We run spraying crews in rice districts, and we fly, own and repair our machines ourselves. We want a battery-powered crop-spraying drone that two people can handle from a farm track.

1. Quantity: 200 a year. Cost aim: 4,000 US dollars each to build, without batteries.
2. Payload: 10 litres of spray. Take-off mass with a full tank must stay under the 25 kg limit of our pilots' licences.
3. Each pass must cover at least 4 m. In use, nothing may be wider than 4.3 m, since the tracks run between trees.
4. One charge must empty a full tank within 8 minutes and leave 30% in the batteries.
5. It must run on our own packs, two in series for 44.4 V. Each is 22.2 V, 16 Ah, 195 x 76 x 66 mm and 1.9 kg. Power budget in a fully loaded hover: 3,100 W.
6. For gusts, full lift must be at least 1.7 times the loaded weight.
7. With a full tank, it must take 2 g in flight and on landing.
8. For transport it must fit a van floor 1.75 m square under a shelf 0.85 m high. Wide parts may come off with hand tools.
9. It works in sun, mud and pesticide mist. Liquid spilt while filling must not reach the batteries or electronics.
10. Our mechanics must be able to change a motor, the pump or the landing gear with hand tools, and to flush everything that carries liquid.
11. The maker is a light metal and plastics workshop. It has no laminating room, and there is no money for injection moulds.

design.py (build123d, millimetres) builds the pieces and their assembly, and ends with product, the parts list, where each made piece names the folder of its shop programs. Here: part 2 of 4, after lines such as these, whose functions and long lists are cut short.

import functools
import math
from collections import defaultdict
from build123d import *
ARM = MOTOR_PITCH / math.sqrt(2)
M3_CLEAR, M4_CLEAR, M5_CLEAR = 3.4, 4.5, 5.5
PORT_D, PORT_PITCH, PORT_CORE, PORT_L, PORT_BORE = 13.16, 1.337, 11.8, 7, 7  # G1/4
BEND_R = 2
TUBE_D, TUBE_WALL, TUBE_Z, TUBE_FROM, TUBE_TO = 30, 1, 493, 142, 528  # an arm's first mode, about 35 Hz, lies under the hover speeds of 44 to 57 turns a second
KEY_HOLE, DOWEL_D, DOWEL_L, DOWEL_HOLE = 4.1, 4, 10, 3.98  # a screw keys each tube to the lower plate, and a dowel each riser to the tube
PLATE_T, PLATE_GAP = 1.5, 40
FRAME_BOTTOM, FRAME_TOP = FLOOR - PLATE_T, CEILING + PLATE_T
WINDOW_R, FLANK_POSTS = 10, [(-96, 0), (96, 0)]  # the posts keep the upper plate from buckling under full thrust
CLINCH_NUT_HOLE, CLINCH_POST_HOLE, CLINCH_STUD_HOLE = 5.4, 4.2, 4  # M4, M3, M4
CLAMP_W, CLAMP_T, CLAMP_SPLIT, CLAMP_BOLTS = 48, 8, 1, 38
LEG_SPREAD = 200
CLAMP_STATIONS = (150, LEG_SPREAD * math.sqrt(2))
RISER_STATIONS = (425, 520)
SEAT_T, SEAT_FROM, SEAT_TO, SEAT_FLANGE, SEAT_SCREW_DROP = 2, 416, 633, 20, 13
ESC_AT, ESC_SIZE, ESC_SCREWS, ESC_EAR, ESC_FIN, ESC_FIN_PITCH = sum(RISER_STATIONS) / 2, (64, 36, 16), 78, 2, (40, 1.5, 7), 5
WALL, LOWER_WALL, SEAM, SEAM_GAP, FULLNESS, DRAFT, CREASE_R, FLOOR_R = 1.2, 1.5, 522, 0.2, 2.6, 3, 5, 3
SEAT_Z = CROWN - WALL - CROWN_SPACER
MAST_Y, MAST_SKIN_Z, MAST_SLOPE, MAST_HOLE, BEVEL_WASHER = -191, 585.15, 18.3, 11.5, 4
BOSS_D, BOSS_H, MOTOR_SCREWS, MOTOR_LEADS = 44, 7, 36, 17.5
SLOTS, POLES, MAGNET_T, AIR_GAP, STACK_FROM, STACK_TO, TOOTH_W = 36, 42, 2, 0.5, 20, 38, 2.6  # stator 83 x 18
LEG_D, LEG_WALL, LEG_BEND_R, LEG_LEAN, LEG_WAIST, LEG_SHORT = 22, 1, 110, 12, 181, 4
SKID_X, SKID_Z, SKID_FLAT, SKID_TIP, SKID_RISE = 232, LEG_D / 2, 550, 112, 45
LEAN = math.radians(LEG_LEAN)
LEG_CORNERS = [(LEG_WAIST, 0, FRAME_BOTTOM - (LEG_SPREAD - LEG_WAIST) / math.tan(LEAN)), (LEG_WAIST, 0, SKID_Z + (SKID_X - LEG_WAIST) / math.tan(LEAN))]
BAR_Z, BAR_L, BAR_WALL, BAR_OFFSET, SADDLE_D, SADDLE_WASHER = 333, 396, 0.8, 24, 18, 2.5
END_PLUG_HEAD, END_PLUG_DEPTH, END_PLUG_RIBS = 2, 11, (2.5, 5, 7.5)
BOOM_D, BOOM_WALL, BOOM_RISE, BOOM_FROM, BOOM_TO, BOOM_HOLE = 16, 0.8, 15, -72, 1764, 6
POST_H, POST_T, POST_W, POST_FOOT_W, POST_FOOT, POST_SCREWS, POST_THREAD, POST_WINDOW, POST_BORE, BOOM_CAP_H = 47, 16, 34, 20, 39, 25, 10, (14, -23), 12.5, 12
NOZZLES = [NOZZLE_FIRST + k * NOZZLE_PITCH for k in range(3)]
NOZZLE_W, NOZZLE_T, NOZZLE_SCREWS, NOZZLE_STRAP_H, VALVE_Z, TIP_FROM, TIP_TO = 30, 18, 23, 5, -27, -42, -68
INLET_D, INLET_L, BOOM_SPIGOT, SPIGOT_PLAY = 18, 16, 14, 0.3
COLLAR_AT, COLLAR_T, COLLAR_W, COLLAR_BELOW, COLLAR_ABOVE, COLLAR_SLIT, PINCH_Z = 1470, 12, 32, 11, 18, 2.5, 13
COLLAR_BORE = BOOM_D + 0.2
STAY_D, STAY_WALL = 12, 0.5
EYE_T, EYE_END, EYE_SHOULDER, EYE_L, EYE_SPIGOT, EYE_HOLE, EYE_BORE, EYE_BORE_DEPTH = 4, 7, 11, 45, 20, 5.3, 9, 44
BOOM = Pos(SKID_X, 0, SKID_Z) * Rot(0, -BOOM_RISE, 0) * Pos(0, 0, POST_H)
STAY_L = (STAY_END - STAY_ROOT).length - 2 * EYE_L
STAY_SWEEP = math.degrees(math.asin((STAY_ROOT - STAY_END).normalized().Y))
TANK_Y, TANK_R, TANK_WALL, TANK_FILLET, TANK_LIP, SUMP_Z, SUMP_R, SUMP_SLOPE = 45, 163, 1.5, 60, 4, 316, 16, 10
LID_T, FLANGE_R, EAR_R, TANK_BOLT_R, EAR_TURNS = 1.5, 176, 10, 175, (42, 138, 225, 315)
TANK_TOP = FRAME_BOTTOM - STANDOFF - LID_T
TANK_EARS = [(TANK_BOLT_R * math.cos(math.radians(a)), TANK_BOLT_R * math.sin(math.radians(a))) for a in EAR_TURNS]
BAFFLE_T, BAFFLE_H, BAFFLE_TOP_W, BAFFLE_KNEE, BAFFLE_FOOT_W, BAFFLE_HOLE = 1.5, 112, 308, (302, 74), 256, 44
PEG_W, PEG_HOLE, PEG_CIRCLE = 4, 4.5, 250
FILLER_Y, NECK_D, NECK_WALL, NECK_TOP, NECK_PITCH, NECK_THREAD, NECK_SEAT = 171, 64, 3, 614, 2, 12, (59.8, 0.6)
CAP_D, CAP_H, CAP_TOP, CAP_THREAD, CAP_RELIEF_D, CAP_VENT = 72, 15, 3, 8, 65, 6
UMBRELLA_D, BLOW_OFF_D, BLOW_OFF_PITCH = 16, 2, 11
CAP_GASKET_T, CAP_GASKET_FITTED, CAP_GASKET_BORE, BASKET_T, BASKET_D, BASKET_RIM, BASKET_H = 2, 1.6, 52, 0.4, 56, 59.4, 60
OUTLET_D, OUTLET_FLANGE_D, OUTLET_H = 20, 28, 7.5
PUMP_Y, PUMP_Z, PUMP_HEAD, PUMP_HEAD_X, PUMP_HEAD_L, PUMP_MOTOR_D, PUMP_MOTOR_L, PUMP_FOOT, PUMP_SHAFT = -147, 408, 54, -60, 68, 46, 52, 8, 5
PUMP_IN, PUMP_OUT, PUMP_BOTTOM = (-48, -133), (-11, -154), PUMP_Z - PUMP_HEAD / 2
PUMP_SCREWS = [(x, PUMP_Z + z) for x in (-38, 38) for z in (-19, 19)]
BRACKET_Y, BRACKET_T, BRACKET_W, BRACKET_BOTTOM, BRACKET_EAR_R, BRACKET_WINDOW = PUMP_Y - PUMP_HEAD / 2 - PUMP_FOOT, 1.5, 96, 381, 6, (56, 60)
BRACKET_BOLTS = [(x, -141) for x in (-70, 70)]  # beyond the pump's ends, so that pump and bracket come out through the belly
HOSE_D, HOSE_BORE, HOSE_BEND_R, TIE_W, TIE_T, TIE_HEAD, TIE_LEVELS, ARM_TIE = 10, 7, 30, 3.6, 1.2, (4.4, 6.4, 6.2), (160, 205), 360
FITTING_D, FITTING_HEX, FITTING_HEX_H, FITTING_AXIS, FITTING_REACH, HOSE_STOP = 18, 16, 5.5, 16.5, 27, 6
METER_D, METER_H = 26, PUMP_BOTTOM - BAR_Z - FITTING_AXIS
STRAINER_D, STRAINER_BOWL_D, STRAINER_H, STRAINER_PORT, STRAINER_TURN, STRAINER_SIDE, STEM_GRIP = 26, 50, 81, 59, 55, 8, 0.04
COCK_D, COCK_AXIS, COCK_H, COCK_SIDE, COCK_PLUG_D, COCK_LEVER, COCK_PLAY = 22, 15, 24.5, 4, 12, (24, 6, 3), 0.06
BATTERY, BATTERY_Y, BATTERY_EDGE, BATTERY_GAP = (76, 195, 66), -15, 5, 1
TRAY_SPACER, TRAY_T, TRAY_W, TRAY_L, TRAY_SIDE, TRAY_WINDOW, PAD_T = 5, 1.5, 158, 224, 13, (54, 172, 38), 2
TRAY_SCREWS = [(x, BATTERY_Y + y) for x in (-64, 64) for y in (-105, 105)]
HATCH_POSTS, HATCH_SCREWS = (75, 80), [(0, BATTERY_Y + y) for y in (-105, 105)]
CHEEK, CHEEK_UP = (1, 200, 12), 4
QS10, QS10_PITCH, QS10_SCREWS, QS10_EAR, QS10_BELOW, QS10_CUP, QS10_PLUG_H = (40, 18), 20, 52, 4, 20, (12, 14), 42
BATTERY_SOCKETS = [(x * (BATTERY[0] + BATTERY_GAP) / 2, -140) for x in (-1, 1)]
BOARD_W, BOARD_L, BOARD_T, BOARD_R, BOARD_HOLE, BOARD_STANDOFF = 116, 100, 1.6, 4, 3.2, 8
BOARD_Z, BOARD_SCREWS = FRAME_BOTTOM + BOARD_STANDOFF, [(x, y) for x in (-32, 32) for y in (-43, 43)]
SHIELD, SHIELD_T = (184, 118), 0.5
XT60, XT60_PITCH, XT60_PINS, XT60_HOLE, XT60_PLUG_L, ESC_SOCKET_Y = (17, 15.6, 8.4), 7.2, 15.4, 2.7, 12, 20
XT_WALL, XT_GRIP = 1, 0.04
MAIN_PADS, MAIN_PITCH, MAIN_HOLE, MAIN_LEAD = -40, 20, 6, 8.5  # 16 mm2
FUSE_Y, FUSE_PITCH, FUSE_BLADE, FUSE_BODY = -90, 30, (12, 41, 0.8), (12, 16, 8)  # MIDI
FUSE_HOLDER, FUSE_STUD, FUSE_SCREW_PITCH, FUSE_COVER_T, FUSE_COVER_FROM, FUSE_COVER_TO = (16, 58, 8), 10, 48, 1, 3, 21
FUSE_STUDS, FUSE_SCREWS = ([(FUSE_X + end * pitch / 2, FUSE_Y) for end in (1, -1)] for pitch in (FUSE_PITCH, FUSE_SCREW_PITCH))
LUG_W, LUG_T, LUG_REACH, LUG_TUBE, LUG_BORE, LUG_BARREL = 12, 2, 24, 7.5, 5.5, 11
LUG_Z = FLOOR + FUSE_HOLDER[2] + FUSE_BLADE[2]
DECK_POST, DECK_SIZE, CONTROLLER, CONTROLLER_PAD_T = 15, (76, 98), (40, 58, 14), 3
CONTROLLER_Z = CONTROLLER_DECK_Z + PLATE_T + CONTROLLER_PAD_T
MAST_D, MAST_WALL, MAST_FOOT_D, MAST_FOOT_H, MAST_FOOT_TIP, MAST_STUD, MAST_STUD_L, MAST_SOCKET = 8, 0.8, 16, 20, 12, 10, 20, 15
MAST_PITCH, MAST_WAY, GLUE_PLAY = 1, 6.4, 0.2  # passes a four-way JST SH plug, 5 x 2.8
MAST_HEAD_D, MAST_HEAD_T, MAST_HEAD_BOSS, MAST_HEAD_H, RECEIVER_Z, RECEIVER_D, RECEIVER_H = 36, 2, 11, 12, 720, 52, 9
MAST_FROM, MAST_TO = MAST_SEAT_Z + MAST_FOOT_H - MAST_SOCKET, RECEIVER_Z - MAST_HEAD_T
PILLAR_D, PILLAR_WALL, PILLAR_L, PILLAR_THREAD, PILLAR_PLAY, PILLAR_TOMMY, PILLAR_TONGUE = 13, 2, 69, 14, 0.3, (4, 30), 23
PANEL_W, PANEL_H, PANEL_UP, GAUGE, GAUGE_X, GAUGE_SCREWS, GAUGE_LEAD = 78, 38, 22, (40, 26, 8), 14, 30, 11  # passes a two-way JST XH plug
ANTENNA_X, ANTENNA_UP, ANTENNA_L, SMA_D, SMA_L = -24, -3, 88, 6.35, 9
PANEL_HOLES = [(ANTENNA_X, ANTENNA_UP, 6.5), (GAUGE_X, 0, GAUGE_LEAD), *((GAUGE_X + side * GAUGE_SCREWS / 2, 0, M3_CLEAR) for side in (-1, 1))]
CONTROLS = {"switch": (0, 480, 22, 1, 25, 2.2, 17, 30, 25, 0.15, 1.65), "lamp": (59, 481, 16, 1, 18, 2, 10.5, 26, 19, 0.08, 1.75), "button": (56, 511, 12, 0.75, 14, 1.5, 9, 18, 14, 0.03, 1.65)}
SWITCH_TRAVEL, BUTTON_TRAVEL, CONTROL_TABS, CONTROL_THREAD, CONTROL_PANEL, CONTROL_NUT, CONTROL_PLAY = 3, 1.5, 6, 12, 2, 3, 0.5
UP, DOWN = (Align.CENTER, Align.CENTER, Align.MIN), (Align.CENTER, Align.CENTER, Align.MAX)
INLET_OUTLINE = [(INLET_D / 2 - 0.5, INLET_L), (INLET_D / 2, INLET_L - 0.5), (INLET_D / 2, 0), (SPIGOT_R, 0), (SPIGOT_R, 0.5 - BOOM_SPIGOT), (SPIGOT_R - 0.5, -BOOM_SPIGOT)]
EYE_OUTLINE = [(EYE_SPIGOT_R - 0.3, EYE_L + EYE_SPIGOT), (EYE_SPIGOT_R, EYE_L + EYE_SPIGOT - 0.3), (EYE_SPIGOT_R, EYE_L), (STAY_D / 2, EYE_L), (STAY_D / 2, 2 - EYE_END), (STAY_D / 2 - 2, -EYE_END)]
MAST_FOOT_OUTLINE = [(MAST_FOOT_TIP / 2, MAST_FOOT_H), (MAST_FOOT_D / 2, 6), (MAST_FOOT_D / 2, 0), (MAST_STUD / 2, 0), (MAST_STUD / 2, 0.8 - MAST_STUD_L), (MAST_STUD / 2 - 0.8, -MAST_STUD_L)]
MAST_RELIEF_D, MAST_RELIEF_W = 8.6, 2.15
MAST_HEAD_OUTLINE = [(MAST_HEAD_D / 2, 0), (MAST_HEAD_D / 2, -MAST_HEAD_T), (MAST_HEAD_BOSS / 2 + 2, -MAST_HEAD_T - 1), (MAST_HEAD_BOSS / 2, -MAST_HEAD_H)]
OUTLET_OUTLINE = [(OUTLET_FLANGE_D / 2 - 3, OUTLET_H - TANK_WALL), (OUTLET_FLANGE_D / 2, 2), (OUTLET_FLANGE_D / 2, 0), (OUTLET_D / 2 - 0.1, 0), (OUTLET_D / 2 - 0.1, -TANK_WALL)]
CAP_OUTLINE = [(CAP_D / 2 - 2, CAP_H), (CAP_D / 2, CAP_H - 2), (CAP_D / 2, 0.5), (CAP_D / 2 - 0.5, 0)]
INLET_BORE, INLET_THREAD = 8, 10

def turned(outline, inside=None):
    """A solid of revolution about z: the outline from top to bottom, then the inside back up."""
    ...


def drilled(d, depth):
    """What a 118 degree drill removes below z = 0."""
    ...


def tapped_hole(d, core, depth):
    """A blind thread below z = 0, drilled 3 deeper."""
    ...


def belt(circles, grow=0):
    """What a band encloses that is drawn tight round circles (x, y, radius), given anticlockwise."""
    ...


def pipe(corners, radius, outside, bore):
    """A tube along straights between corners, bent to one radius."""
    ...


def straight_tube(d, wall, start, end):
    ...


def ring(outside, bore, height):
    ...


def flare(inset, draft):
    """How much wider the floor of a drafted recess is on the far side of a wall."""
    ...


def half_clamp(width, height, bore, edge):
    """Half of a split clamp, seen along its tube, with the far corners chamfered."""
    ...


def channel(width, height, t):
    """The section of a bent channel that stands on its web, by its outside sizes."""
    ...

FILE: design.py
def make_end_plug(wall):
    r, rib = LEG_D / 2, LEG_D / 2 - wall + 0.02
    sleeve = rib - 1.2
    ribs = [point for z in END_PLUG_RIBS for point in ((sleeve, -z), (rib, -z), (rib, -z - 0.9), (sleeve, -z - 1.5))]
    with BuildPart() as plug:
        add(turned([(r - 1, END_PLUG_HEAD), (r, END_PLUG_HEAD - 1), (r, 0), (sleeve, 0), *ribs, (sleeve, -END_PLUG_DEPTH)]))
        Cylinder(sleeve - 1.2, END_PLUG_DEPTH, align=DOWN, mode=Mode.SUBTRACT)
    return plug.part


def make_tube_saddle():
    with BuildPart() as saddle:
        Cylinder(SADDLE_D / 2, 10, rotation=(90, 0, 0))
        with Locations((0, -BAR_OFFSET / 2)):
            Cylinder(LEG_D / 2, 2 * SADDLE_D, mode=Mode.SUBTRACT)
        with Locations((0, BAR_OFFSET / 2)):
            Cylinder(LEG_D / 2, 2 * SADDLE_D, rotation=(0, 90, 0), mode=Mode.SUBTRACT)
        Cylinder(M5_CLEAR / 2, BAR_OFFSET, rotation=(90, 0, 0), mode=Mode.SUBTRACT)
    return saddle.part


def make_saddle_washer():
    """Spreads a bolt's squeeze round a thin tube that lies along x."""
    with BuildPart() as washer:
        with Locations((0, 0, LEG_D / 2 + SADDLE_WASHER)):
            Cylinder(SADDLE_D / 2, 6, align=DOWN)
        Cylinder(LEG_D / 2, 2 * SADDLE_D, rotation=(0, 90, 0), mode=Mode.SUBTRACT)
        Hole(M5_CLEAR / 2)
    return washer.part


# Booms, stays and nozzles


def post_outline():
    with BuildSketch() as post:
        side = [(POST_FOOT_W / 2, -POST_FOOT), (POST_W / 2, -BOOM_D), (POST_W / 2, -CLAMP_SPLIT / 2)]
        Polygon(*side, *[(-y, z) for y, z in side[::-1]], align=None)
        Circle(BOOM_D / 2, mode=Mode.SUBTRACT)
    return post.sketch


def make_boom_post():
    with BuildPart() as post:
        with BuildSketch(Plane.YZ):
            add(post_outline())
            with Locations((0, POST_WINDOW[1])):
                Circle(POST_WINDOW[0] / 2, mode=Mode.SUBTRACT)
        extrude(amount=POST_T / 2, both=True)
        with Locations(Location((0, 0, -POST_H), (90, 0, 0))):
            Cylinder(LEG_D / 2, POST_W, mode=Mode.SUBTRACT)
        with Locations((0, 0, POST_WINDOW[1])):  # a hollow foot welds to the thin skid
            Cylinder(POST_BORE / 2, POST_H, align=DOWN, mode=Mode.SUBTRACT)
        with Locations((0, 0, -CLAMP_SPLIT / 2)), GridLocations(0, POST_SCREWS, 1, 2):
            add(tapped_hole(4, 3.3, POST_THREAD), mode=Mode.SUBTRACT)
    return post.part


def boom_cap_outline():
    return half_clamp(POST_W, BOOM_CAP_H, BOOM_D, 1)


def make_boom_cap():
    with BuildPart() as cap:
        with BuildSketch(Plane.YZ):
            add(boom_cap_outline())
        extrude(amount=POST_T / 2, both=True)
        with GridLocations(0, POST_SCREWS, 1, 2):
            Hole(M4_CLEAR / 2)
    return cap.part


def make_boom():
    with BuildPart() as boom:
        add(straight_tube(BOOM_D, BOOM_WALL, BOOM_FROM, BOOM_TO))
        with Locations(*[(along, 0) for along in NOZZLES]):
            Cylinder(BOOM_HOLE / 2, BOOM_D, align=DOWN, mode=Mode.SUBTRACT)
    return boom.part


def make_boom_inlet():
    with BuildPart() as inlet:
        add(turned(INLET_OUTLINE))
        Hole(INLET_BORE / 2)
        with Locations((0, 0, INLET_L)):  # G1/4
            add(tapped_hole(PORT_D, PORT_CORE, INLET_THREAD), mode=Mode.SUBTRACT)
    return inlet.part


def collar_outline():
    with BuildSketch() as collar:
        with Locations((0, -COLLAR_BELOW)):
            Rectangle(COLLAR_W, COLLAR_BELOW + COLLAR_ABOVE, align=(Align.CENTER, Align.MIN))
        chamfer(collar.vertices().group_by(Axis.Y)[0], 5)
        chamfer(collar.vertices().group_by(Axis.Y)[-1], 1)
    return collar.sketch


def make_stay_collar():
    with BuildPart() as collar:
        with BuildSketch(Plane.YZ):
            add(collar_outline())
            Circle(COLLAR_BORE / 2, mode=Mode.SUBTRACT)
            Rectangle(COLLAR_SLIT, COLLAR_ABOVE, align=(Align.CENTER, Align.MIN), mode=Mode.SUBTRACT)
        extrude(amount=COLLAR_T / 2, both=True)
        Cylinder(2.5, COLLAR_W, rotation=(90, 0, 0), mode=Mode.SUBTRACT)
        with Locations(Location((0, 0, PINCH_Z), (90, 0, 0))):
            Hole(2)
            Cylinder(M4_CLEAR / 2, COLLAR_W, align=UP, mode=Mode.SUBTRACT)
    return collar.part


def make_stay():
    return straight_tube(STAY_D, STAY_WALL, EYE_L, EYE_L + STAY_L)


def make_stay_eye():
    with BuildPart() as eye:
        add(turned(EYE_OUTLINE))
        with Locations((0, 0, EYE_L + EYE_SPIGOT)):
            add(drilled(EYE_BORE, EYE_BORE_DEPTH), mode=Mode.SUBTRACT)
        with Locations(Rot(0, -STAY_SWEEP, 0)):
            with Locations((0, 0, EYE_SHOULDER)), GridLocations(EYE_T + STAY_D, 0, 2, 1):
                Box(STAY_D, 2 * STAY_D, 2 * EYE_SHOULDER, align=DOWN, mode=Mode.SUBTRACT)
            Cylinder(EYE_HOLE / 2, STAY_D, rotation=(0, 90, 0), mode=Mode.SUBTRACT)
    return eye.part


def nozzle_saddle():
    with BuildPart() as saddle:
        with BuildSketch(Plane.YZ):
            with Locations((0, CLAMP_SPLIT / 2)):
                Rectangle(NOZZLE_W, NOZZLE_STRAP_H - CLAMP_SPLIT / 2, align=(Align.CENTER, Align.MIN))
            Circle(BOOM_D / 2 + 2.5)
            with Locations((0, CLAMP_SPLIT / 2)):
                Rectangle(NOZZLE_W, BOOM_D, align=(Align.CENTER, Align.MAX), mode=Mode.SUBTRACT)
            Circle(BOOM_D / 2, mode=Mode.SUBTRACT)
        extrude(amount=NOZZLE_T / 2, both=True)
    return saddle.part


def make_nozzle_strap():
    with BuildPart() as strap:
        add(nozzle_saddle())
        with Locations((0, 0, NOZZLE_STRAP_H)), GridLocations(0, NOZZLE_SCREWS, 1, 2):
            Hole(M3_CLEAR / 2)
            Cylinder(3, BOOM_D, align=UP, mode=Mode.SUBTRACT)
    return strap.part


def make_nozzle_body():
    outward = Location((0, 0, VALVE_Z), (0, 90, 0))
    with BuildPart() as body:
        with Locations((0, 0, -CLAMP_SPLIT / 2)):
            Box(NOZZLE_T, NOZZLE_W, 12, align=DOWN)
            chamfer(body.edges().filter_by(Axis.X).group_by(Axis.Z)[0], 3)
            Cylinder(8, -TIP_FROM + 8, align=DOWN)
        with Locations(outward):  # anti-drip valve under its ribbed cap
            Cylinder(10, 16, align=UP)
            with Locations((0, 0, 13)):
                add(turned([(9, 17), (13, 13), (13, 0)]))
                with PolarLocations(13, 10):
                    Box(2, 2, 12, align=UP)
        Cylinder(BOOM_D / 2, NOZZLE_T, rotation=(0, 90, 0), mode=Mode.SUBTRACT)
        with Locations((0, 0, 1.5 - BOOM_D / 2)):  # spigot
            Cylinder(BOOM_HOLE / 2 - 0.05, 4, align=DOWN)
        Hole(1.75)
        with Locations(outward):
            Cylinder(1.75, 12, align=UP, mode=Mode.SUBTRACT)
            with Locations((0, 0, 11)):
                Cylinder(8, 2, align=UP, mode=Mode.SUBTRACT)
        with GridLocations(0, NOZZLE_SCREWS, 1, 2):
            Cylinder(1.5, 8.5, align=DOWN, mode=Mode.SUBTRACT)
    return body.part


def make_nozzle_tip():
    with BuildPart() as tip:
        add(turned([(10, TIP_FROM), (10, TIP_FROM - 14), (7, TIP_FROM - 18), (6, TIP_TO + 3), (4, TIP_TO)],
                   [(0.5, TIP_TO), (0.5, TIP_TO + 3), (1.75, TIP_TO + 5), (1.75, TIP_FROM - 8.5), (8, TIP_FROM - 8.5), (8, TIP_FROM)]))
        with Locations((0, 0, TIP_FROM - 1)), PolarLocations(10, 6):
            Box(2.4, 2, 12, align=DOWN)
        with Locations((0, 0, TIP_TO)):  # the groove that spreads the fan
            Box(12, 1.4, 1.4, rotation=(45, 0, 0), mode=Mode.SUBTRACT)
    return tip.part


# Tank


def tub_form(grow):
    """The tub's inside, or with grow its outside, up to the top of the flange."""
    slope, draft = math.radians(SUMP_SLOPE), math.radians(DRAFT)
    floor, sump, rim = SUMP_Z - grow, SUMP_R + grow * math.tan(slope / 2), TANK_TOP - grow
    r = TANK_R + flare(grow, DRAFT)
    knee = (r - sump - (rim - floor) * math.tan(draft)) / (1 - math.tan(slope) * math.tan(draft))
    with BuildPart() as form:
        with BuildSketch(Plane.XZ):
            with BuildLine():
                wall = FilletPolyline((sump, floor), (sump + knee, floor + knee * math.tan(slope)), (r, rim), (r + 2 * TANK_LIP, rim), radius=[TANK_FILLET + grow, TANK_LIP - grow])
                Polyline((r + 2 * TANK_LIP, rim), (r + 2 * TANK_LIP, TANK_TOP + 1), (0, TANK_TOP + 1), (0, floor), (sump, floor))
            make_face()
        revolve(axis=Axis.Z)
    return form.part


def flange_outline():
    with BuildSketch() as flange:
        Circle(FLANGE_R)
        with Locations(*TANK_EARS):
            Circle(EAR_R)
        fillet([v for v in flange.vertices() if abs(v.Y) > EAR_R], EAR_R)
        with Locations(*TANK_EARS):
            Circle(M4_CLEAR / 2, mode=Mode.SUBTRACT)
    return flange.sketch


def make_tank_tub():
    with BuildPart() as tub:
        add(tub_form(TANK_WALL))
        split(bisect_by=Plane.XY.offset(TANK_TOP), keep=Keep.BOTTOM)
        with BuildSketch(Plane.XY.offset(TANK_TOP)):
            add(flange_outline())
        extrude(amount=-TANK_WALL)
        add(tub_form(0), mode=Mode.SUBTRACT)
        with Locations((0, 0, SUMP_Z)):
            Cylinder(OUTLET_D / 2, 10, mode=Mode.SUBTRACT)
    return tub.part


def make_tank_lid():
    with BuildPart() as lid:
        with BuildSketch():
            add(flange_outline())
            with Locations((0, FILLER_Y - TANK_Y)):
                Circle(NECK_D / 2 + 0.1, mode=Mode.SUBTRACT)
            with PolarLocations(PEG_CIRCLE / 2, 4, 45):  # welded shut over the baffles' pegs
                Circle(PEG_HOLE / 2, mode=Mode.SUBTRACT)
        extrude(amount=LID_T)
    return lid.part


def make_baffle(slot_on_top):
    """Two of them cross, slot in slot; the notches at the top let the air pass."""
    side = [(BAFFLE_FOOT_W / 2, -BAFFLE_H), (BAFFLE_KNEE[0] / 2, -BAFFLE_KNEE[1]), (BAFFLE_TOP_W / 2, 0)]
    with BuildPart() as baffle:
        with BuildSketch():
            Polygon(*side, *[(-x, y) for x, y in side[::-1]], align=None)
            with Locations((0, 0 if slot_on_top else -BAFFLE_H)):
                Rectangle(BAFFLE_T + 0.2, BAFFLE_H + 0.2, mode=Mode.SUBTRACT)
            with Locations((0, -BAFFLE_H / 2)), GridLocations(BAFFLE_TOP_W / 5, 0, 4, 1):
                Circle(BAFFLE_HOLE / 2, mode=Mode.SUBTRACT)
            with GridLocations(BAFFLE_TOP_W / 2, 0, 2, 1):
                Circle(8, mode=Mode.SUBTRACT)
            with GridLocations(PEG_CIRCLE, 0, 2, 1):
                Rectangle(PEG_W, 2 * LID_T)
        extrude(amount=BAFFLE_T)
    return baffle.part


def make_filler_neck():
    with BuildPart() as neck:
        add(ring(NECK_D, NECK_D - 2 * NECK_WALL, NECK_TOP - TANK_TOP))
        chamfer(neck.edges().group_by(Axis.Z)[-1].sort_by(SortBy.RADIUS)[-1], 1)
        with Locations((0, 0, NECK_TOP - TANK_TOP)):  # sinks the basket's rim below the sealing face
            Hole(NECK_SEAT[0] / 2, NECK_SEAT[1])
    return neck.part


def make_tank_outlet():
    with BuildPart() as outlet:
        add(turned(OUTLET_OUTLINE))
        Hole(PORT_D / 2)  # G1/4
    return outlet.part


def make_filler_cap():
    with BuildPart() as cap:  # M64 x 2, knurled
        add(turned(CAP_OUTLINE, [(NECK_D / 2 + 0.5, 0), (NECK_D / 2, 0.5), (NECK_D / 2, CAP_THREAD), (CAP_RELIEF_D / 2, CAP_THREAD), (CAP_RELIEF_D / 2, CAP_H - CAP_TOP),
                                 (CAP_VENT / 2, CAP_H - CAP_TOP), (CAP_VENT / 2, CAP_H)]))
        with GridLocations(BLOW_OFF_PITCH, 0, 2, 1):  # under the vent valve's umbrella
            Hole(BLOW_OFF_D / 2)
    return cap.part


def make_cap_gasket():
    return ring(CAP_RELIEF_D - 0.6, CAP_GASKET_BORE, CAP_GASKET_T)


def make_vent_valve():
    """Its duckbill lets air in and its umbrella lets pressure out; its groove takes the cap's top, below z = 0."""
    r = CAP_VENT / 2
    return turned([(r + 1, 1.5), (UMBRELLA_D / 2, 0.4), (UMBRELLA_D / 2, 0), (r, 0), (r, -CAP_TOP), (r + 0.5, -CAP_TOP), (r - 0.5, -CAP_TOP - 2), (0.6, -CAP_TOP - 8)], [(0.1, -CAP_TOP - 8), (r - 1.2, -CAP_TOP - 2), (r - 1.2, 1.5)])


def make_filler_basket():
    r = BASKET_D / 2
    with BuildPart() as basket:
        add(turned([(BASKET_RIM / 2, BASKET_T), (BASKET_RIM / 2, 0), (r, 0), (r - 4, -BASKET_H)], [(0, -BASKET_H), (0, BASKET_T - BASKET_H), (r - 4 - BASKET_T, BASKET_T - BASKET_H), (r - BASKET_T, BASKET_T)]))
        with Locations((0, 0, -BASKET_H)), GridLocations(6, 6, 5, 5):
            Box(4.6, 4.6, 2, mode=Mode.SUBTRACT)  # the mesh
    return basket.part


# Pump, fittings and hoses


def bracket_flange():
    """The flange's outline, from the end of the bend."""
    root = BRACKET_Y + BEND_R
    with BuildSketch() as flange:
        add(belt([(*BRACKET_BOLTS[1], BRACKET_EAR_R), (*BRACKET_BOLTS[0], BRACKET_EAR_R), *((side * (BRACKET_W / 2 - BRACKET_EAR_R), root + BRACKET_EAR_R + 4, BRACKET_EAR_R) for side in (-1, 1))]))
        with Locations((0, root)):
            Rectangle(BRACKET_W, 3 * BRACKET_EAR_R, align=(Align.CENTER, Align.MIN))
        with Locations(*BRACKET_BOLTS):
            Circle(M4_CLEAR / 2, mode=Mode.SUBTRACT)
    return flange.sketch


def bracket_holes():
    """In the upright leg: x and height."""
    with BuildSketch() as holes:
        with Locations(*PUMP_SCREWS):
            Circle(M4_CLEAR / 2)
        with Locations((0, (BRACKET_BOTTOM + FRAME_BOTTOM) / 2)):
            RectangleRounded(*BRACKET_WINDOW, WINDOW_R)
    return holes.sketch


def make_pump_bracket():
    back, root, under = BRACKET_Y - BRACKET_T, BRACKET_Y + BEND_R, FRAME_BOTTOM - BRACKET_T
    with BuildPart() as bracket:
        with BuildSketch(Plane.YZ) as section:
            Polygon((back, BRACKET_BOTTOM), (BRACKET_Y, BRACKET_BOTTOM), (BRACKET_Y, under), (root + 1, under), (root + 1, FRAME_BOTTOM), (back, FRAME_BOTTOM), align=None)
            fillet(section.vertices().sort_by_distance((BRACKET_Y, under))[0], BEND_R)
            fillet(section.vertices().sort_by_distance((back, FRAME_BOTTOM))[0], BEND_R + BRACKET_T)
        extrude(amount=BRACKET_W / 2, both=True)
        with BuildSketch(Plane.XY.offset(under)):
            add(bracket_flange())
        extrude(amount=BRACKET_T)
        with BuildSketch(Plane.XZ.offset(-BRACKET_Y)):
            add(bracket_holes())
        extrude(amount=BRACKET_T, mode=Mode.SUBTRACT)
    return bracket.part


def along_pump(x):
    return Plane((x, PUMP_Y, PUMP_Z), x_dir=(0, 1, 0), z_dir=(1, 0, 0))


def make_pump_head():
    with BuildPart() as head:
        with BuildSketch(along_pump(PUMP_HEAD_X)):
            RectangleRounded(PUMP_HEAD, PUMP_HEAD, 4)
        extrude(amount=PUMP_HEAD_L)
        with Locations((0, BRACKET_Y, PUMP_Z)):  # foot
            Box(BRACKET_W - 6, PUMP_FOOT, PUMP_HEAD - 2, align=(Align.CENTER, Align.MIN, Align.CENTER))
        with Locations(*[Location((x, BRACKET_Y, z), (90, 0, 0)) for x, z in PUMP_SCREWS]):
            Cylinder(2, PUMP_FOOT - 0.5, align=DOWN, mode=Mode.SUBTRACT)
        with Locations(*[(x, y, PUMP_BOTTOM) for x, y in (PUMP_IN, PUMP_OUT)]):  # G1/4
            Cylinder(PORT_D / 2, PORT_L + 1, align=UP, mode=Mode.SUBTRACT)
            Cylinder(PORT_BORE / 2, 13, align=UP, mode=Mode.SUBTRACT)
        with BuildSketch(Plane.XY.offset(PUMP_BOTTOM + 11)):  # chamber under the diaphragm
            add(belt([(*PUMP_IN, 9), (*PUMP_OUT, 9)]))
        extrude(amount=5, mode=Mode.SUBTRACT)
        with BuildSketch(along_pump(PUMP_HEAD_X + PUMP_HEAD_L)):  # crank room
            Circle(9)
        extrude(amount=-44, mode=Mode.SUBTRACT)
    return head.part


def make_pump_motor():
    r, bore, end = PUMP_MOTOR_D / 2, PUMP_SHAFT / 2 + 0.03, PUMP_MOTOR_L
    return turned([(7, end + 3), (8, end), (r - 2, end), (r, end - 2), (r, 0)], [(bore, 0), (bore, 6), (r - 6, 6), (r - 6, end - 6), (bore, end - 6), (bore, end + 3)])


def make_pump_rotor():
    r, magnet, end = PUMP_SHAFT / 2, PUMP_MOTOR_D / 2 - 6.5, PUMP_MOTOR_L
    with BuildPart() as rotor:
        add(turned([(r, end + 2), (r, end - 6.1), (5, end - 6.1), (5, end - 14), (magnet, end - 14), (magnet, 14), (5, 14), (5, 6.1), (r, 6.1), (r, -40)]))
        with Locations((1.5, 0, -34)):  # eccentric
            Cylinder(7, 8)
    return rotor.part


def make_screw_plug():
    """A G1/4 thread below z = 0, with its hexagon above."""
    with BuildPart() as plug:
        with BuildSketch():
            RegularPolygon(FITTING_HEX / 2, 6, major_radius=False)
        extrude(amount=FITTING_HEX_H)
        Cylinder(PORT_D / 2, PORT_L, align=DOWN)
        chamfer(plug.faces().sort_by(Axis.Z)[0].edges(), 0.8)
    return plug.part


def port_stud():
    with BuildPart() as stud:
        add(make_screw_plug())
        Hole(PORT_BORE / 2)
    return stud.part


def hose_socket():
    """A push-in socket along z for a 10 mm hose, with its release collar."""
    r, collar = FITTING_D / 2, HOSE_D / 2 + 2
    return turned([(collar, FITTING_REACH), (collar, FITTING_REACH - 3), (r - 1, FITTING_REACH - 3), (r, FITTING_REACH - 4), (r, 0)])


def hose_way():
    return turned([(HOSE_D / 2, FITTING_REACH), (HOSE_D / 2, HOSE_STOP), (PORT_BORE / 2, HOSE_STOP), (PORT_BORE / 2, -PORT_BORE / 2)])


def make_fitting_body(sockets):
    """The swivelling body of an elbow (one socket) or a tee (two)."""
    ways = [Location((0, 0, FITTING_AXIS), (0, 90 - 180 * k, 0)) for k in range(sockets)]
    with BuildPart() as body:
        with Locations((0, 0, FITTING_HEX_H)):
            Cylinder(FITTING_D / 2 - 1, FITTING_AXIS - FITTING_HEX_H, align=UP)
        with Locations(*ways):
            add(hose_socket())
            if sockets == 1:
                Sphere(FITTING_D / 2 - 0.3)
        Cylinder(PORT_BORE / 2 - 0.1, FITTING_AXIS, align=UP, mode=Mode.SUBTRACT)
        with Locations(*ways):
            add(hose_way(), mode=Mode.SUBTRACT)
    return body.part


def make_straight_fitting():
    with BuildPart() as fitting:
        add(hose_socket())
        Cylinder(FITTING_D, FITTING_HEX_H, align=UP, mode=Mode.SUBTRACT)
        add(port_stud())
        add(hose_way(), mode=Mode.SUBTRACT)
    return fitting.part


def make_cock_body():
    """Swivels on its stud; the socket on +x leads to the pump, the one on -x is the drain."""
    ways = [Location((side * COCK_SIDE, 0, COCK_AXIS), (0, side * 90, 0)) for side in (1, -1)]
    with BuildPart() as body:
        with Locations((0, 0, FITTING_HEX_H)):
            Cylinder(COCK_D / 2, COCK_H - FITTING_HEX_H, align=UP)
        with Locations(*ways):
            add(hose_socket())
            add(hose_way(), mode=Mode.SUBTRACT)
        Hole(PORT_BORE / 2)
        with Locations((0, 0, COCK_H)):
            Hole((COCK_PLUG_D + COCK_PLAY) / 2, 2 * (COCK_H - COCK_AXIS) - 2)
        with Locations((0, -COCK_LEVER[1] / 2, COCK_H)), GridLocations(COCK_D - 6, 0, 2, 1):  # the lever's stops
            Box(2, 2.5, COCK_LEVER[2], align=(Align.CENTER, Align.MAX, Align.MIN))
    return body.part


def make_cock_plug():
    """Its lever points to the open socket, and shuts the tank when it lies across."""
    with BuildPart() as plug:
        with Locations((0, 0, COCK_H + COCK_PLAY)):
            Cylinder(COCK_PLUG_D / 2, 2 * (COCK_H - COCK_AXIS) - 2, align=DOWN)
            Cylinder(COCK_PLUG_D / 2 + 1, COCK_LEVER[2], align=UP)
            Box(*COCK_LEVER, align=(Align.MIN, Align.CENTER, Align.MIN))
        Cylinder(PORT_BORE / 2, COCK_AXIS + PORT_BORE / 2 + 0.5, align=UP, mode=Mode.SUBTRACT)
        with Locations(Location((0, 0, COCK_AXIS), (0, 90, 0))):
            Cylinder(PORT_BORE / 2 - 0.1, COCK_PLUG_D, align=UP, mode=Mode.SUBTRACT)
    return plug.part


def make_flow_meter():
    with BuildPart() as meter:
        add(port_stud())
        with Locations((0, 0, FITTING_HEX_H)):
            Cylinder(METER_D / 2, METER_H - FITTING_HEX_H, align=UP)
        with Locations((METER_D / 2, 0, METER_H / 2)):  # the sensor's housing
            Box(8, 14, 14)
        Hole(PORT_BORE / 2)
        with Locations((0, 0, METER_H)):  # G1/4
            Hole(PORT_D / 2, PORT_L + 1)
    return meter.part


def make_line_strainer():
    """Its stem plugs into a push-in fitting, and turns there to face the hose."""
    r, bowl, stem, shoulder = STRAINER_D / 2, STRAINER_BOWL_D / 2, (HOSE_D + STEM_GRIP) / 2, FITTING_REACH + 3
    side = Location((STRAINER_SIDE, 0, STRAINER_PORT), (0, 90, 0))
    with BuildPart() as strainer:
        add(turned([(bowl - 2, STRAINER_H), (bowl, STRAINER_H - 2), (bowl, STRAINER_H - 7), (r + 2, STRAINER_H - 13), (r + 2, STRAINER_PORT - 11), (r, STRAINER_PORT - 12), (r, shoulder),
                    (stem, shoulder), (stem, HOSE_STOP + 0.5), (stem - 0.5, HOSE_STOP)]))
        with Locations(side):
            add(hose_socket())
            add(hose_way(), mode=Mode.SUBTRACT)
        Cylinder(PORT_BORE / 2, STRAINER_PORT, align=UP, mode=Mode.SUBTRACT)
        with Locations((0, 0, shoulder + 3)):
            Cylinder(r - 3, STRAINER_H - shoulder - 7, align=UP, mode=Mode.SUBTRACT)
    return strainer.part


def turned_down(x, y, z, turn=0):
    return Pos(x, y, z) * Rot(0, 0, turn) * Rot(180, 0, 0)


SIDES = [Rot(0, 0, 0), Rot(0, 0, 180)]
COCK = turned_down(0, TANK_Y, SUMP_Z - OUTLET_H, -90)
STRAINER = turned_down(*PUMP_IN, PUMP_BOTTOM, STRAINER_TURN)
TEE = turned_down(*PUMP_OUT, PUMP_BOTTOM - METER_H)
INLETS = [side * BOOM * Pos(BOOM_FROM, 0, 0) * Rot(0, -90, 0) for side in SIDES]
BOOM_ENDS = [side * BOOM * Pos(BOOM_TO, 0, 0) * Rot(0, 90, 0) for side in SIDES]
BOOM_ELBOWS = [inlet * Pos(0, 0, INLET_L) * Rot(0, 0, turn) for inlet, turn in zip(INLETS, (-55, 75))]


def in_socket(place, out, height=FITTING_AXIS):
    return (place * Pos(out, 0, height)).position


def beside_leg(side, z):
    """Where a hose lies against the front of a rear leg."""
    return Vector(side * (SKID_X - (z - SKID_Z) * math.tan(LEAN)), (LEG_D + HOSE_D) / 2 - LEG_SPREAD, z)


def suction_path():
    return [in_socket(COCK, COCK_SIDE + HOSE_STOP, COCK_AXIS), in_socket(COCK, 56, COCK_AXIS), in_socket(STRAINER, 80, STRAINER_PORT), in_socket(STRAINER, STRAINER_SIDE + HOSE_STOP, STRAINER_PORT)]


def boom_hose_path(side):
    elbow, leave, loop = (BOOM_ELBOWS[0], 130, (178, -125, 110)) if side > 0 else (BOOM_ELBOWS[1], 100, (-170, -135, 72))
    return [in_socket(TEE, side * HOSE_STOP), Vector(side * LEG_WAIST, PUMP_OUT[1], BAR_Z), beside_leg(side, LEG_CORNERS[1][2] - 5), beside_leg(side, leave), Vector(loop), in_socket(elbow, 70), in_socket(elbow, HOSE_STOP)]


def make_hose(path):
    return pipe(path, HOSE_BEND_R, HOSE_D, HOSE_BORE)


def make_band(circles, width, t):
    """A strap, drawn tight."""
    with BuildPart() as band:
        with BuildSketch():
            add(belt(circles, t))
            add(belt(circles), mode=Mode.SUBTRACT)
        extrude(amount=width / 2, both=True)
    return band.part


def make_cable_tie(circles):
    x, y, r = circles[0]
    with BuildPart() as tie:
        add(make_band(circles, TIE_W, TIE_T))
        with Locations((x - r - 0.2, y)):
            Box(*TIE_HEAD, align=(Align.MAX, Align.CENTER, Align.CENTER))
    return tie.part


# Batteries and electronics


def tray_holes():
    width, length, x = TRAY_WINDOW
    with BuildSketch() as holes:
        with Locations((0, BATTERY_Y)), GridLocations(2 * x, 0, 2, 1):
            RectangleRounded(width, length, WINDOW_R)
        with Locations(*TRAY_SCREWS):
            Circle(M3_CLEAR / 2)
        with Locations(*HATCH_SCREWS):
            Circle(M4_CLEAR / 2)
    return holes.sketch


def make_battery_tray():
    with BuildPart() as tray:
        with BuildSketch(Plane.XZ.offset(-BATTERY_Y)):
            add(channel(TRAY_W, TRAY_SIDE, TRAY_T))
        extrude(amount=TRAY_L / 2, both=True)
        extrude(tray_holes(), TRAY_T, mode=Mode.SUBTRACT)
    return tray.part


def make_battery_pad():
    width, length, x = TRAY_WINDOW
    with BuildPart() as pad:
        with BuildSketch(), Locations((0, BATTERY_Y)):
            RectangleRounded(TRAY_W - 12, BATTERY[1] - 4, 4)
            with GridLocations(2 * x, 0, 2, 1):
                RectangleRounded(width, length, WINDOW_R, mode=Mode.SUBTRACT)
        extrude(amount=PAD_T)
    return pad.part


def make_battery_cheek():
    with BuildPart() as cheek:
        Box(*CHEEK, align=UP)
    return cheek.part


def make_battery():
    with BuildPart() as battery:
        Box(*BATTERY, align=UP)
        fillet(battery.edges().filter_by(Axis.Y), BATTERY_EDGE)
        chamfer(battery.faces().filter_by(Axis.Y).edges(), 2)
    return battery.part


def make_battery_socket():
    with BuildPart() as socket:  # QS10, keyed by two cut corners
        with BuildSketch():
            SlotOverall(QS10_SCREWS + 8, QS10[1] + 3)
            with GridLocations(QS10_SCREWS, 0, 2, 1):
                Circle(M3_CLEAR / 2, mode=Mode.SUBTRACT)
        extrude(amount=QS10_EAR)
        with BuildSketch(Plane.XY.offset(-QS10_BELOW)):
            RectangleRounded(*QS10, 2)
        extrude(amount=QS10_BELOW + 12)
        with BuildSketch(Plane.XY.offset(2)):
            add(keyed(*QS10, XT_WALL))
        extrude(amount=10, mode=Mode.SUBTRACT)
        with Locations((0, 0, -QS10_BELOW)), GridLocations(QS10_PITCH, 0, 2, 1):  # solder cups in their sheaths
            Cylinder(QS10_CUP[0] / 2, QS10_CUP[1], align=DOWN)
    return socket.part


def keyed(width, height, inset=0):
    with BuildSketch() as key:
        Rectangle(width - 2 * inset, height - 2 * inset)
        chamfer(key.vertices().group_by(Axis.X)[0], height / 3 - inset * (2 - math.sqrt(2)))
    return key.sketch


def make_plug(width, height, nose, grip):
    """A power plug: its keyed nose below z = 0, its grip above."""
    with BuildPart() as plug:
        extrude(keyed(width, height, XT_WALL - XT_GRIP / 2), -nose)
        extrude(keyed(width, height), grip)
        with Locations((0, 0, grip / 2)), GridLocations(0, height, 1, 2):
            Box(width / 2, 1, grip / 2, mode=Mode.SUBTRACT)
    return plug.part


def make_board_socket():
    length, width, height = XT60
    with BuildPart() as socket:  # XT60, with its mouth at z = 0
        Box(width, height, length, align=DOWN)
        extrude(keyed(width, height, XT_WALL), -8, mode=Mode.SUBTRACT)
    return socket.part


def make_fuse_holder():
    width, _, height = FUSE_HOLDER
    with BuildPart() as holder:
        Box(*FUSE_HOLDER, align=UP)
        fillet(holder.edges().filter_by(Axis.Z), 3)
        with Locations((0, 0, height)):
            Box(width, FUSE_BODY[1] + 1, FUSE_BODY[2], mode=Mode.SUBTRACT)
            with GridLocations(0, FUSE_PITCH, 1, 2):  # M5 studs
                Cylinder(2.5, FUSE_STUD, align=UP)
        with GridLocations(0, FUSE_SCREW_PITCH, 1, 2):
            Cylinder(1.5, height - 1, align=UP, mode=Mode.SUBTRACT)
    return holder.part

def make_fuse_cover():
    width, length, height = FUSE_HOLDER
    with BuildPart() as cover:
        with BuildSketch(Plane.XY.offset(FUSE_COVER_FROM)):
            RectangleRounded(width + 2 * FUSE_COVER_T, length + 2 * FUSE_COVER_T, 3 + FUSE_COVER_T)
        extrude(amount=FUSE_COVER_TO - FUSE_COVER_FROM)
        with BuildSketch():
            RectangleRounded(width, length, 3)
        extrude(amount=FUSE_COVER_TO - FUSE_COVER_T, mode=Mode.SUBTRACT)
        with Locations(*[(side * width / 2, side * FUSE_PITCH / 2) for side in (-1, 1)]):  # notches for the lugs
            Box(4 * FUSE_COVER_T, LUG_W, height + FUSE_BLADE[2] + LUG_T + 0.5, align=UP, mode=Mode.SUBTRACT)
    return cover.part


def make_main_fuse():
    with BuildPart() as fuse:
        Box(*FUSE_BLADE, align=UP)
        with Locations((0, 0, FUSE_BLADE[2] / 2)):
            Box(*FUSE_BODY)
        with GridLocations(0, FUSE_PITCH, 1, 2):
            Hole(M5_CLEAR / 2)
    return fuse.part


def make_fuse_lug():
    with BuildPart() as lug:
        with BuildSketch():
            Circle(LUG_W / 2)
            Rectangle(LUG_REACH - LUG_BARREL + 1, LUG_TUBE, align=(Align.MIN, Align.CENTER))
            Circle(EYE_HOLE / 2, mode=Mode.SUBTRACT)
        extrude(amount=LUG_T)
        with Locations(Location((LUG_REACH, 0, LUG_TUBE / 2 + 0.05), (0, 90, 0))):
            Cylinder(LUG_TUBE / 2, LUG_BARREL, align=DOWN)
            Hole(LUG_BORE / 2, LUG_BARREL - 1.5)
    return lug.part


def fuse_lugs():
    """The outer one points to the right pack's plus, the inner one to the board."""
    aims = [Vector(BATTERY_SOCKETS[1]) + (QS10_PITCH / 2, 0), Vector(MAIN_PITCH / 2, MAIN_PADS)]
    return [Plane((x, y, LUG_Z), x_dir=aim - (x, y), z_dir=(0, 0, 1)).location for (x, y), aim in zip(FUSE_STUDS, aims)]


def make_power_board():
    with BuildPart() as board:
        with BuildSketch():
            RectangleRounded(BOARD_W, BOARD_L, BOARD_R)
            with Locations(*BOARD_SCREWS):
                Circle(BOARD_HOLE / 2, mode=Mode.SUBTRACT)
            with Locations((0, MAIN_PADS)), GridLocations(MAIN_PITCH, 0, 2, 1):
                Circle(MAIN_HOLE / 2, mode=Mode.SUBTRACT)
            with GridLocations(BOARD_W - 2 * XT60_PINS, 2 * ESC_SOCKET_Y, 2, 2), GridLocations(0, XT60_PITCH, 1, 2):
                Circle(XT60_HOLE / 2, mode=Mode.SUBTRACT)
        extrude(amount=BOARD_T)
    return board.part


def make_board_shield():
    """Shuts the lower plate's windows under the board against splashes."""
    with BuildPart() as shield:
        with BuildSketch():
            RectangleRounded(*SHIELD, 6)
            with Locations(*BOARD_SCREWS):
                Circle(CLINCH_POST_HOLE / 2 + 0.3, mode=Mode.SUBTRACT)
        extrude(amount=SHIELD_T)
    return shield.part


def make_controller_deck():
    with BuildPart() as deck:
        with BuildSketch():
            RectangleRounded(*DECK_SIZE, 6)
            with GridLocations(0, DECK_SIZE[1], 1, 2):  # room for the plugs on the board
                RectangleRounded(DECK_SIZE[0] - 24, DECK_SIZE[1] - CONTROLLER[1] - 4, 6, mode=Mode.SUBTRACT)
            with Locations(*BOARD_SCREWS):
                Circle(M3_CLEAR / 2, mode=Mode.SUBTRACT)
        extrude(amount=PLATE_T)
    return deck.part


def make_controller_pad():
    with BuildPart() as pad:
        with BuildSketch():
            RectangleRounded(CONTROLLER[0] - 2, CONTROLLER[1] - 2, 3)
            RectangleRounded(CONTROLLER[0] - 20, CONTROLLER[1] - 20, 3, mode=Mode.SUBTRACT)
        extrude(amount=CONTROLLER_PAD_T)
    return pad.part


def make_module(size, sockets):
    """A cased module with a row of plain sockets in each end."""
    with BuildPart() as module:
        Box(*size, align=UP)
        fillet(module.edges().filter_by(Axis.Z), 3)
        chamfer(module.faces().sort_by(Axis.Z)[-1].edges(), 1)
        with Locations((0, 0, size[2] / 2)), GridLocations(6, size[1], sockets, 2):
            Box(4, 4, 8, mode=Mode.SUBTRACT)
    return module.part


# Tail


def make_mast_foot():
    with BuildPart() as foot:
        add(turned(MAST_FOOT_OUTLINE))
        with Locations((0, 0, -MAST_RELIEF_W)):
            add(ring(MAST_FOOT_D, MAST_RELIEF_D, MAST_RELIEF_W), mode=Mode.SUBTRACT)
        Hole(MAST_WAY / 2)
        with Locations((0, 0, MAST_FOOT_H)):
            Hole((MAST_D + GLUE_PLAY) / 2, MAST_SOCKET)
    return foot.part


def make_bevel_washer():
    """One on each side of the sloping shell, so that the mast stands upright."""
    with BuildPart() as washer:
        add(ring(MAST_FOOT_D, MAST_STUD + 0.4, 2 * BEVEL_WASHER))
        split(bisect_by=Plane(Location((0, 0, BEVEL_WASHER), (MAST_SLOPE, 0, 0))), keep=Keep.BOTTOM)
    return washer.part


def make_mast_pillar():
    """The mast foot's nut, drawn out down to the frame, so that the shell takes no bending."""
    with BuildPart() as pillar:
        with Locations((0, 0, -PILLAR_L)):
            add(ring(PILLAR_D, PILLAR_D - 2 * PILLAR_WALL, PILLAR_L))
        chamfer(pillar.edges().group_by(Axis.Z)[0].sort_by(SortBy.RADIUS)[-1], 1)
        Hole(MAST_STUD / 2, PILLAR_THREAD)  # M10 x 1
        with Locations(Location((0, 0, -PILLAR_TOMMY[1]), (0, 90, 0))):
            Hole(PILLAR_TOMMY[0] / 2)
    return pillar.part


def make_mast():
    return ring(MAST_D, MAST_D - 2 * MAST_WALL, MAST_TO - MAST_FROM)


def make_mast_head():
    with BuildPart() as head:
        add(turned(MAST_HEAD_OUTLINE))
        Hole(MAST_WAY / 2)
        with Locations((0, 0, -MAST_HEAD_T)):
            Cylinder((MAST_D + GLUE_PLAY) / 2, MAST_HEAD_H, align=DOWN, mode=Mode.SUBTRACT)
    return head.part


def make_satellite_receiver():
    with BuildPart() as receiver:
        Cylinder(RECEIVER_D / 2, RECEIVER_H, align=UP)
        fillet(receiver.edges().sort_by(Axis.Z)[-1], 4)
        chamfer(receiver.edges().sort_by(Axis.Z)[0], 1)
    return receiver.part


def make_tail_panel():
    with BuildPart() as panel:
        with BuildSketch():
            RectangleRounded(PANEL_W, PANEL_H, 5)
            for x, y, d in PANEL_HOLES:
                with Locations((x, y)):
                    Circle(d / 2, mode=Mode.SUBTRACT)
        extrude(amount=PLATE_T)
    return panel.part


def make_voltage_gauge():
    width, height, depth = GAUGE
    with BuildPart() as gauge:
        with BuildSketch():
            RectangleRounded(width, height, 3)
        extrude(amount=depth)
        with Locations((0, 0, depth)):  # display
            Box(width - 8, height - 8, 2, mode=Mode.SUBTRACT)
        with GridLocations(GAUGE_SCREWS, 0, 2, 1):
            Cylinder(1.5, depth - 2, align=UP, mode=Mode.SUBTRACT)
    return gauge.part


def make_antenna():
    with BuildPart() as antenna:  # SMA bulkhead, 1/4-36
        Cylinder(SMA_D / 2, SMA_L, align=DOWN)
        with BuildSketch():
            RegularPolygon(4.5, 6, major_radius=False)
        extrude(amount=5)
        Cylinder(3.5, 13, align=UP)
        with Locations(Location((0, 0, 13), (-90, 0, 0))):
            add(turned([(2, ANTENNA_L), (2.8, ANTENNA_L - 2), (3.2, 26), (4.5, 22), (4.5, -5), (3.5, -6)]))
    return antenna.part


def make_control_body(name, travel):
    _, _, barrel, _, head, head_h, face, depth, *_ = CONTROLS[name]
    with BuildPart() as body:
        add(turned([(head / 2 - 0.8, head_h), (head / 2, head_h - 0.8), (head / 2, 0), (barrel / 2, 0), (barrel / 2, -CONTROL_THREAD), (barrel / 2 - 1, -CONTROL_THREAD), (barrel / 2 - 1, -depth)]))
        with Locations((0, 0, head_h)):
            Hole(face / 2 + 0.1, 2.5 + travel)
        with Locations((0, 0, -depth)), GridLocations(5, 0, 2, 1):
            Box(0.5, 2.8, CONTROL_TABS, align=DOWN)
    return body.part


def make_control_face(name, proud):
    _, _, _, _, _, head_h, face, *_ = CONTROLS[name]
    with BuildPart() as part:
        with Locations((0, 0, head_h - 2.5)):
            Cylinder(face / 2, 2.5 + proud, align=UP)
        fillet(part.edges().sort_by(Axis.Z)[-1], proud * 0.9)
    return part.part


def make_control_nut(name):
    _, _, barrel, *_, across, _, _ = CONTROLS[name]
    with BuildPart() as nut:
        with BuildSketch(Plane.XY.offset(-CONTROL_PANEL)):
            RegularPolygon(across / 2, 6, major_radius=False)
            Circle(barrel / 2 + 0.04, mode=Mode.SUBTRACT)
        extrude(amount=-CONTROL_NUT)
    return nut.part


# Standard parts


def make_cap_screw(d, length):
    head, key = {4: (7, 3)}[d]
    with BuildPart() as screw:
        add(turned([(head / 2 - 0.1 * d, d), (head / 2, 0.9 * d), (head / 2, 0), (d / 2, 0), (d / 2, 0.12 * d - length), (0.38 * d, -length)]))
        with BuildSketch(Plane.XY.offset(d)):
            RegularPolygon(key / 2, 6, major_radius=False)
        extrude(amount=-0.55 * d, mode=Mode.SUBTRACT)
    return screw.part


@functools.cache
def make_button_screw(d, length):
    head, high, key = 1.9 * d, 0.55 * d, {3: 2, 4: 2.5, 5: 3}[d]
    with BuildPart() as screw:
        with BuildSketch(Plane.XZ):
            with BuildLine():
                Polyline((0.39 * d, high), (0, high), (0, -length), (0.38 * d, -length), (d / 2, 0.12 * d - length), (d / 2, 0), (head / 2, 0), (head / 2, 0.15 * high))
                ThreePointArc((head / 2, 0.15 * high), (0.7 * d, 0.68 * high), (0.39 * d, high))
            make_face()
        revolve(axis=Axis.Z)
        with BuildSketch(Plane.XY.offset(high)):
            RegularPolygon(key / 2, 6, major_radius=False)
        extrude(amount=-0.6 * high, mode=Mode.SUBTRACT)
    return screw.part


def make_nut(d, across, high, insert=0):
    with BuildPart() as nut:
        with BuildSketch():
            RegularPolygon(across / 2, 6, major_radius=False)
        extrude(amount=high)
        if insert:
            add(turned([(0.4 * across, high + insert), (0.47 * across, high)]))
        Hole(d / 2)
    return nut.part


def make_clinch_nut():
    return turned([(3.95, 2), (3.95, 0), (2.7, 0), (2.7, -0.9)], [(2, -0.9), (2, 2)])


def make_hexagon_post(d, across, length, stud=0, thread=None):
    """Tapped right through, or with a stud below z = 0 and a blind thread on top."""
    with BuildPart() as post:
        with BuildSketch():
            RegularPolygon(across / 2, 6, major_radius=False)
        extrude(amount=length)
        with Locations((0, 0, length)):
            Hole(d / 2, thread or length)
        if stud:
            Cylinder(d / 2, stud, align=DOWN)
    return post.part


def make_dowel():
    r = DOWEL_D / 2
    return turned([(r - 0.3, DOWEL_L), (r, DOWEL_L - 0.6), (r, 0.6), (r - 0.3, 0)])


def make_clinch_stud(d, length):
    return turned([(0.38 * d, length), (d / 2, length - 0.12 * d), (d / 2, 0)])


def make_thumb_screw():
    with BuildPart() as screw:
        add(turned([(7.7, 9.5), (8, 9.2), (8, 6.3), (7.7, 6), (4, 6), (4, 0), (2, 0), (2, -7.6), (1.6, -8)]))
        with Locations((0, 0, 7.75)), PolarLocations(8, 46):
            Box(0.6, 0.6, 3.5, rotation=(0, 0, 45), mode=Mode.SUBTRACT)
    return screw.part


# Leads


def lead(d, colour, *corners, place=Location()):
    """A lead along straights between corners, bent to a radius of a good three diameters."""
    corners = [(place * Pos(Vector(corner))).position for corner in corners]
    ways = [(b - a).normalized() for a, b in zip(corners, corners[1:])]
    points = [(corners[0], ways[0])]
    for corner, before, after in zip(corners[1:], ways, ways[1:]):
        run = 3.1 * d * math.tan(math.radians(before.get_angle(after)) / 2)
        points += [(corner - before * run, before), (corner + after * run, after)]
    points.append((corners[-1], ways[-1]))
    points = [point for point, after in zip(points, points[1:] + [None]) if after is None or (after[0] - point[0]).dot(after[1]) > 1]
    return {"d": d, "finish": f"{colour} rubber", "through": [["frame", [round(v, 2) for v in point], [round(v, 3) for v in way]] for point, way in points]}


def arm_leads(turn):
    """Supply and signal to one speed controller, and its three phases to the motor."""
    arm, sx, sy = Rot(0, 0, turn), math.copysign(1, math.cos(math.radians(turn))), math.copysign(1, math.sin(math.radians(turn)))
    flank, level, esc = -sx * sy, SEAT_Z - SEAT_T - 12, ESC_AT - ESC_SIZE[0] / 2

    def out_along(k, across, high):
        return [(arm * Pos(*p)).position for p in ((CLAMP_STATIONS[0], flank * 32, TUBE_Z + 5 * k), (CLAMP_STATIONS[1] + 14, flank * 32, TUBE_Z + 5 * k), (ARM_TIE - 36, flank * 22, high + 1),
                                                    (ARM_TIE - 12, across, high), (ARM_TIE + 12, across, high), (RISER_STATIONS[0] - 18, across, level), (esc, across, level))]

    # The left sockets are the right ones turned about, so their plus lies to the rear
    plug, plug_z = sx * (BOARD_W / 2 + XT60_PLUG_L), BOARD_Z + BOARD_T + XT60[2] / 2
    leads = [lead(4, colour, (plug, sy * ESC_SOCKET_Y + sx * k * XT60_PITCH / 2, plug_z), (plug + sx * 20, sy * ESC_SOCKET_Y + sx * k * XT60_PITCH / 2, plug_z), *out_along(k, k * 4, TUBE_Z + 16.6))
             for k, colour in ((1, "red"), (-1, "black"))]
    socket = Vector(sx * 12, sy * CONTROLLER[1] / 2, CONTROLLER_Z + CONTROLLER[2] / 2)
    leads.append(lead(2, "white", socket, socket + (0, sy * 7, 0), (sx * 80, sy * 36, socket.Z - 6), *out_along(0, 0, TUBE_Z + 16.2)))
    return leads + [lead(3, "black", (ESC_AT + ESC_SIZE[0] / 2, k * 3.6, level), (ARM - MOTOR_LEADS, k * 3.6, level), (ARM - MOTOR_LEADS, k * 3.6, SEAT_Z + STACK_FROM - 3), place=arm) for k in (-1, 0, 1)]
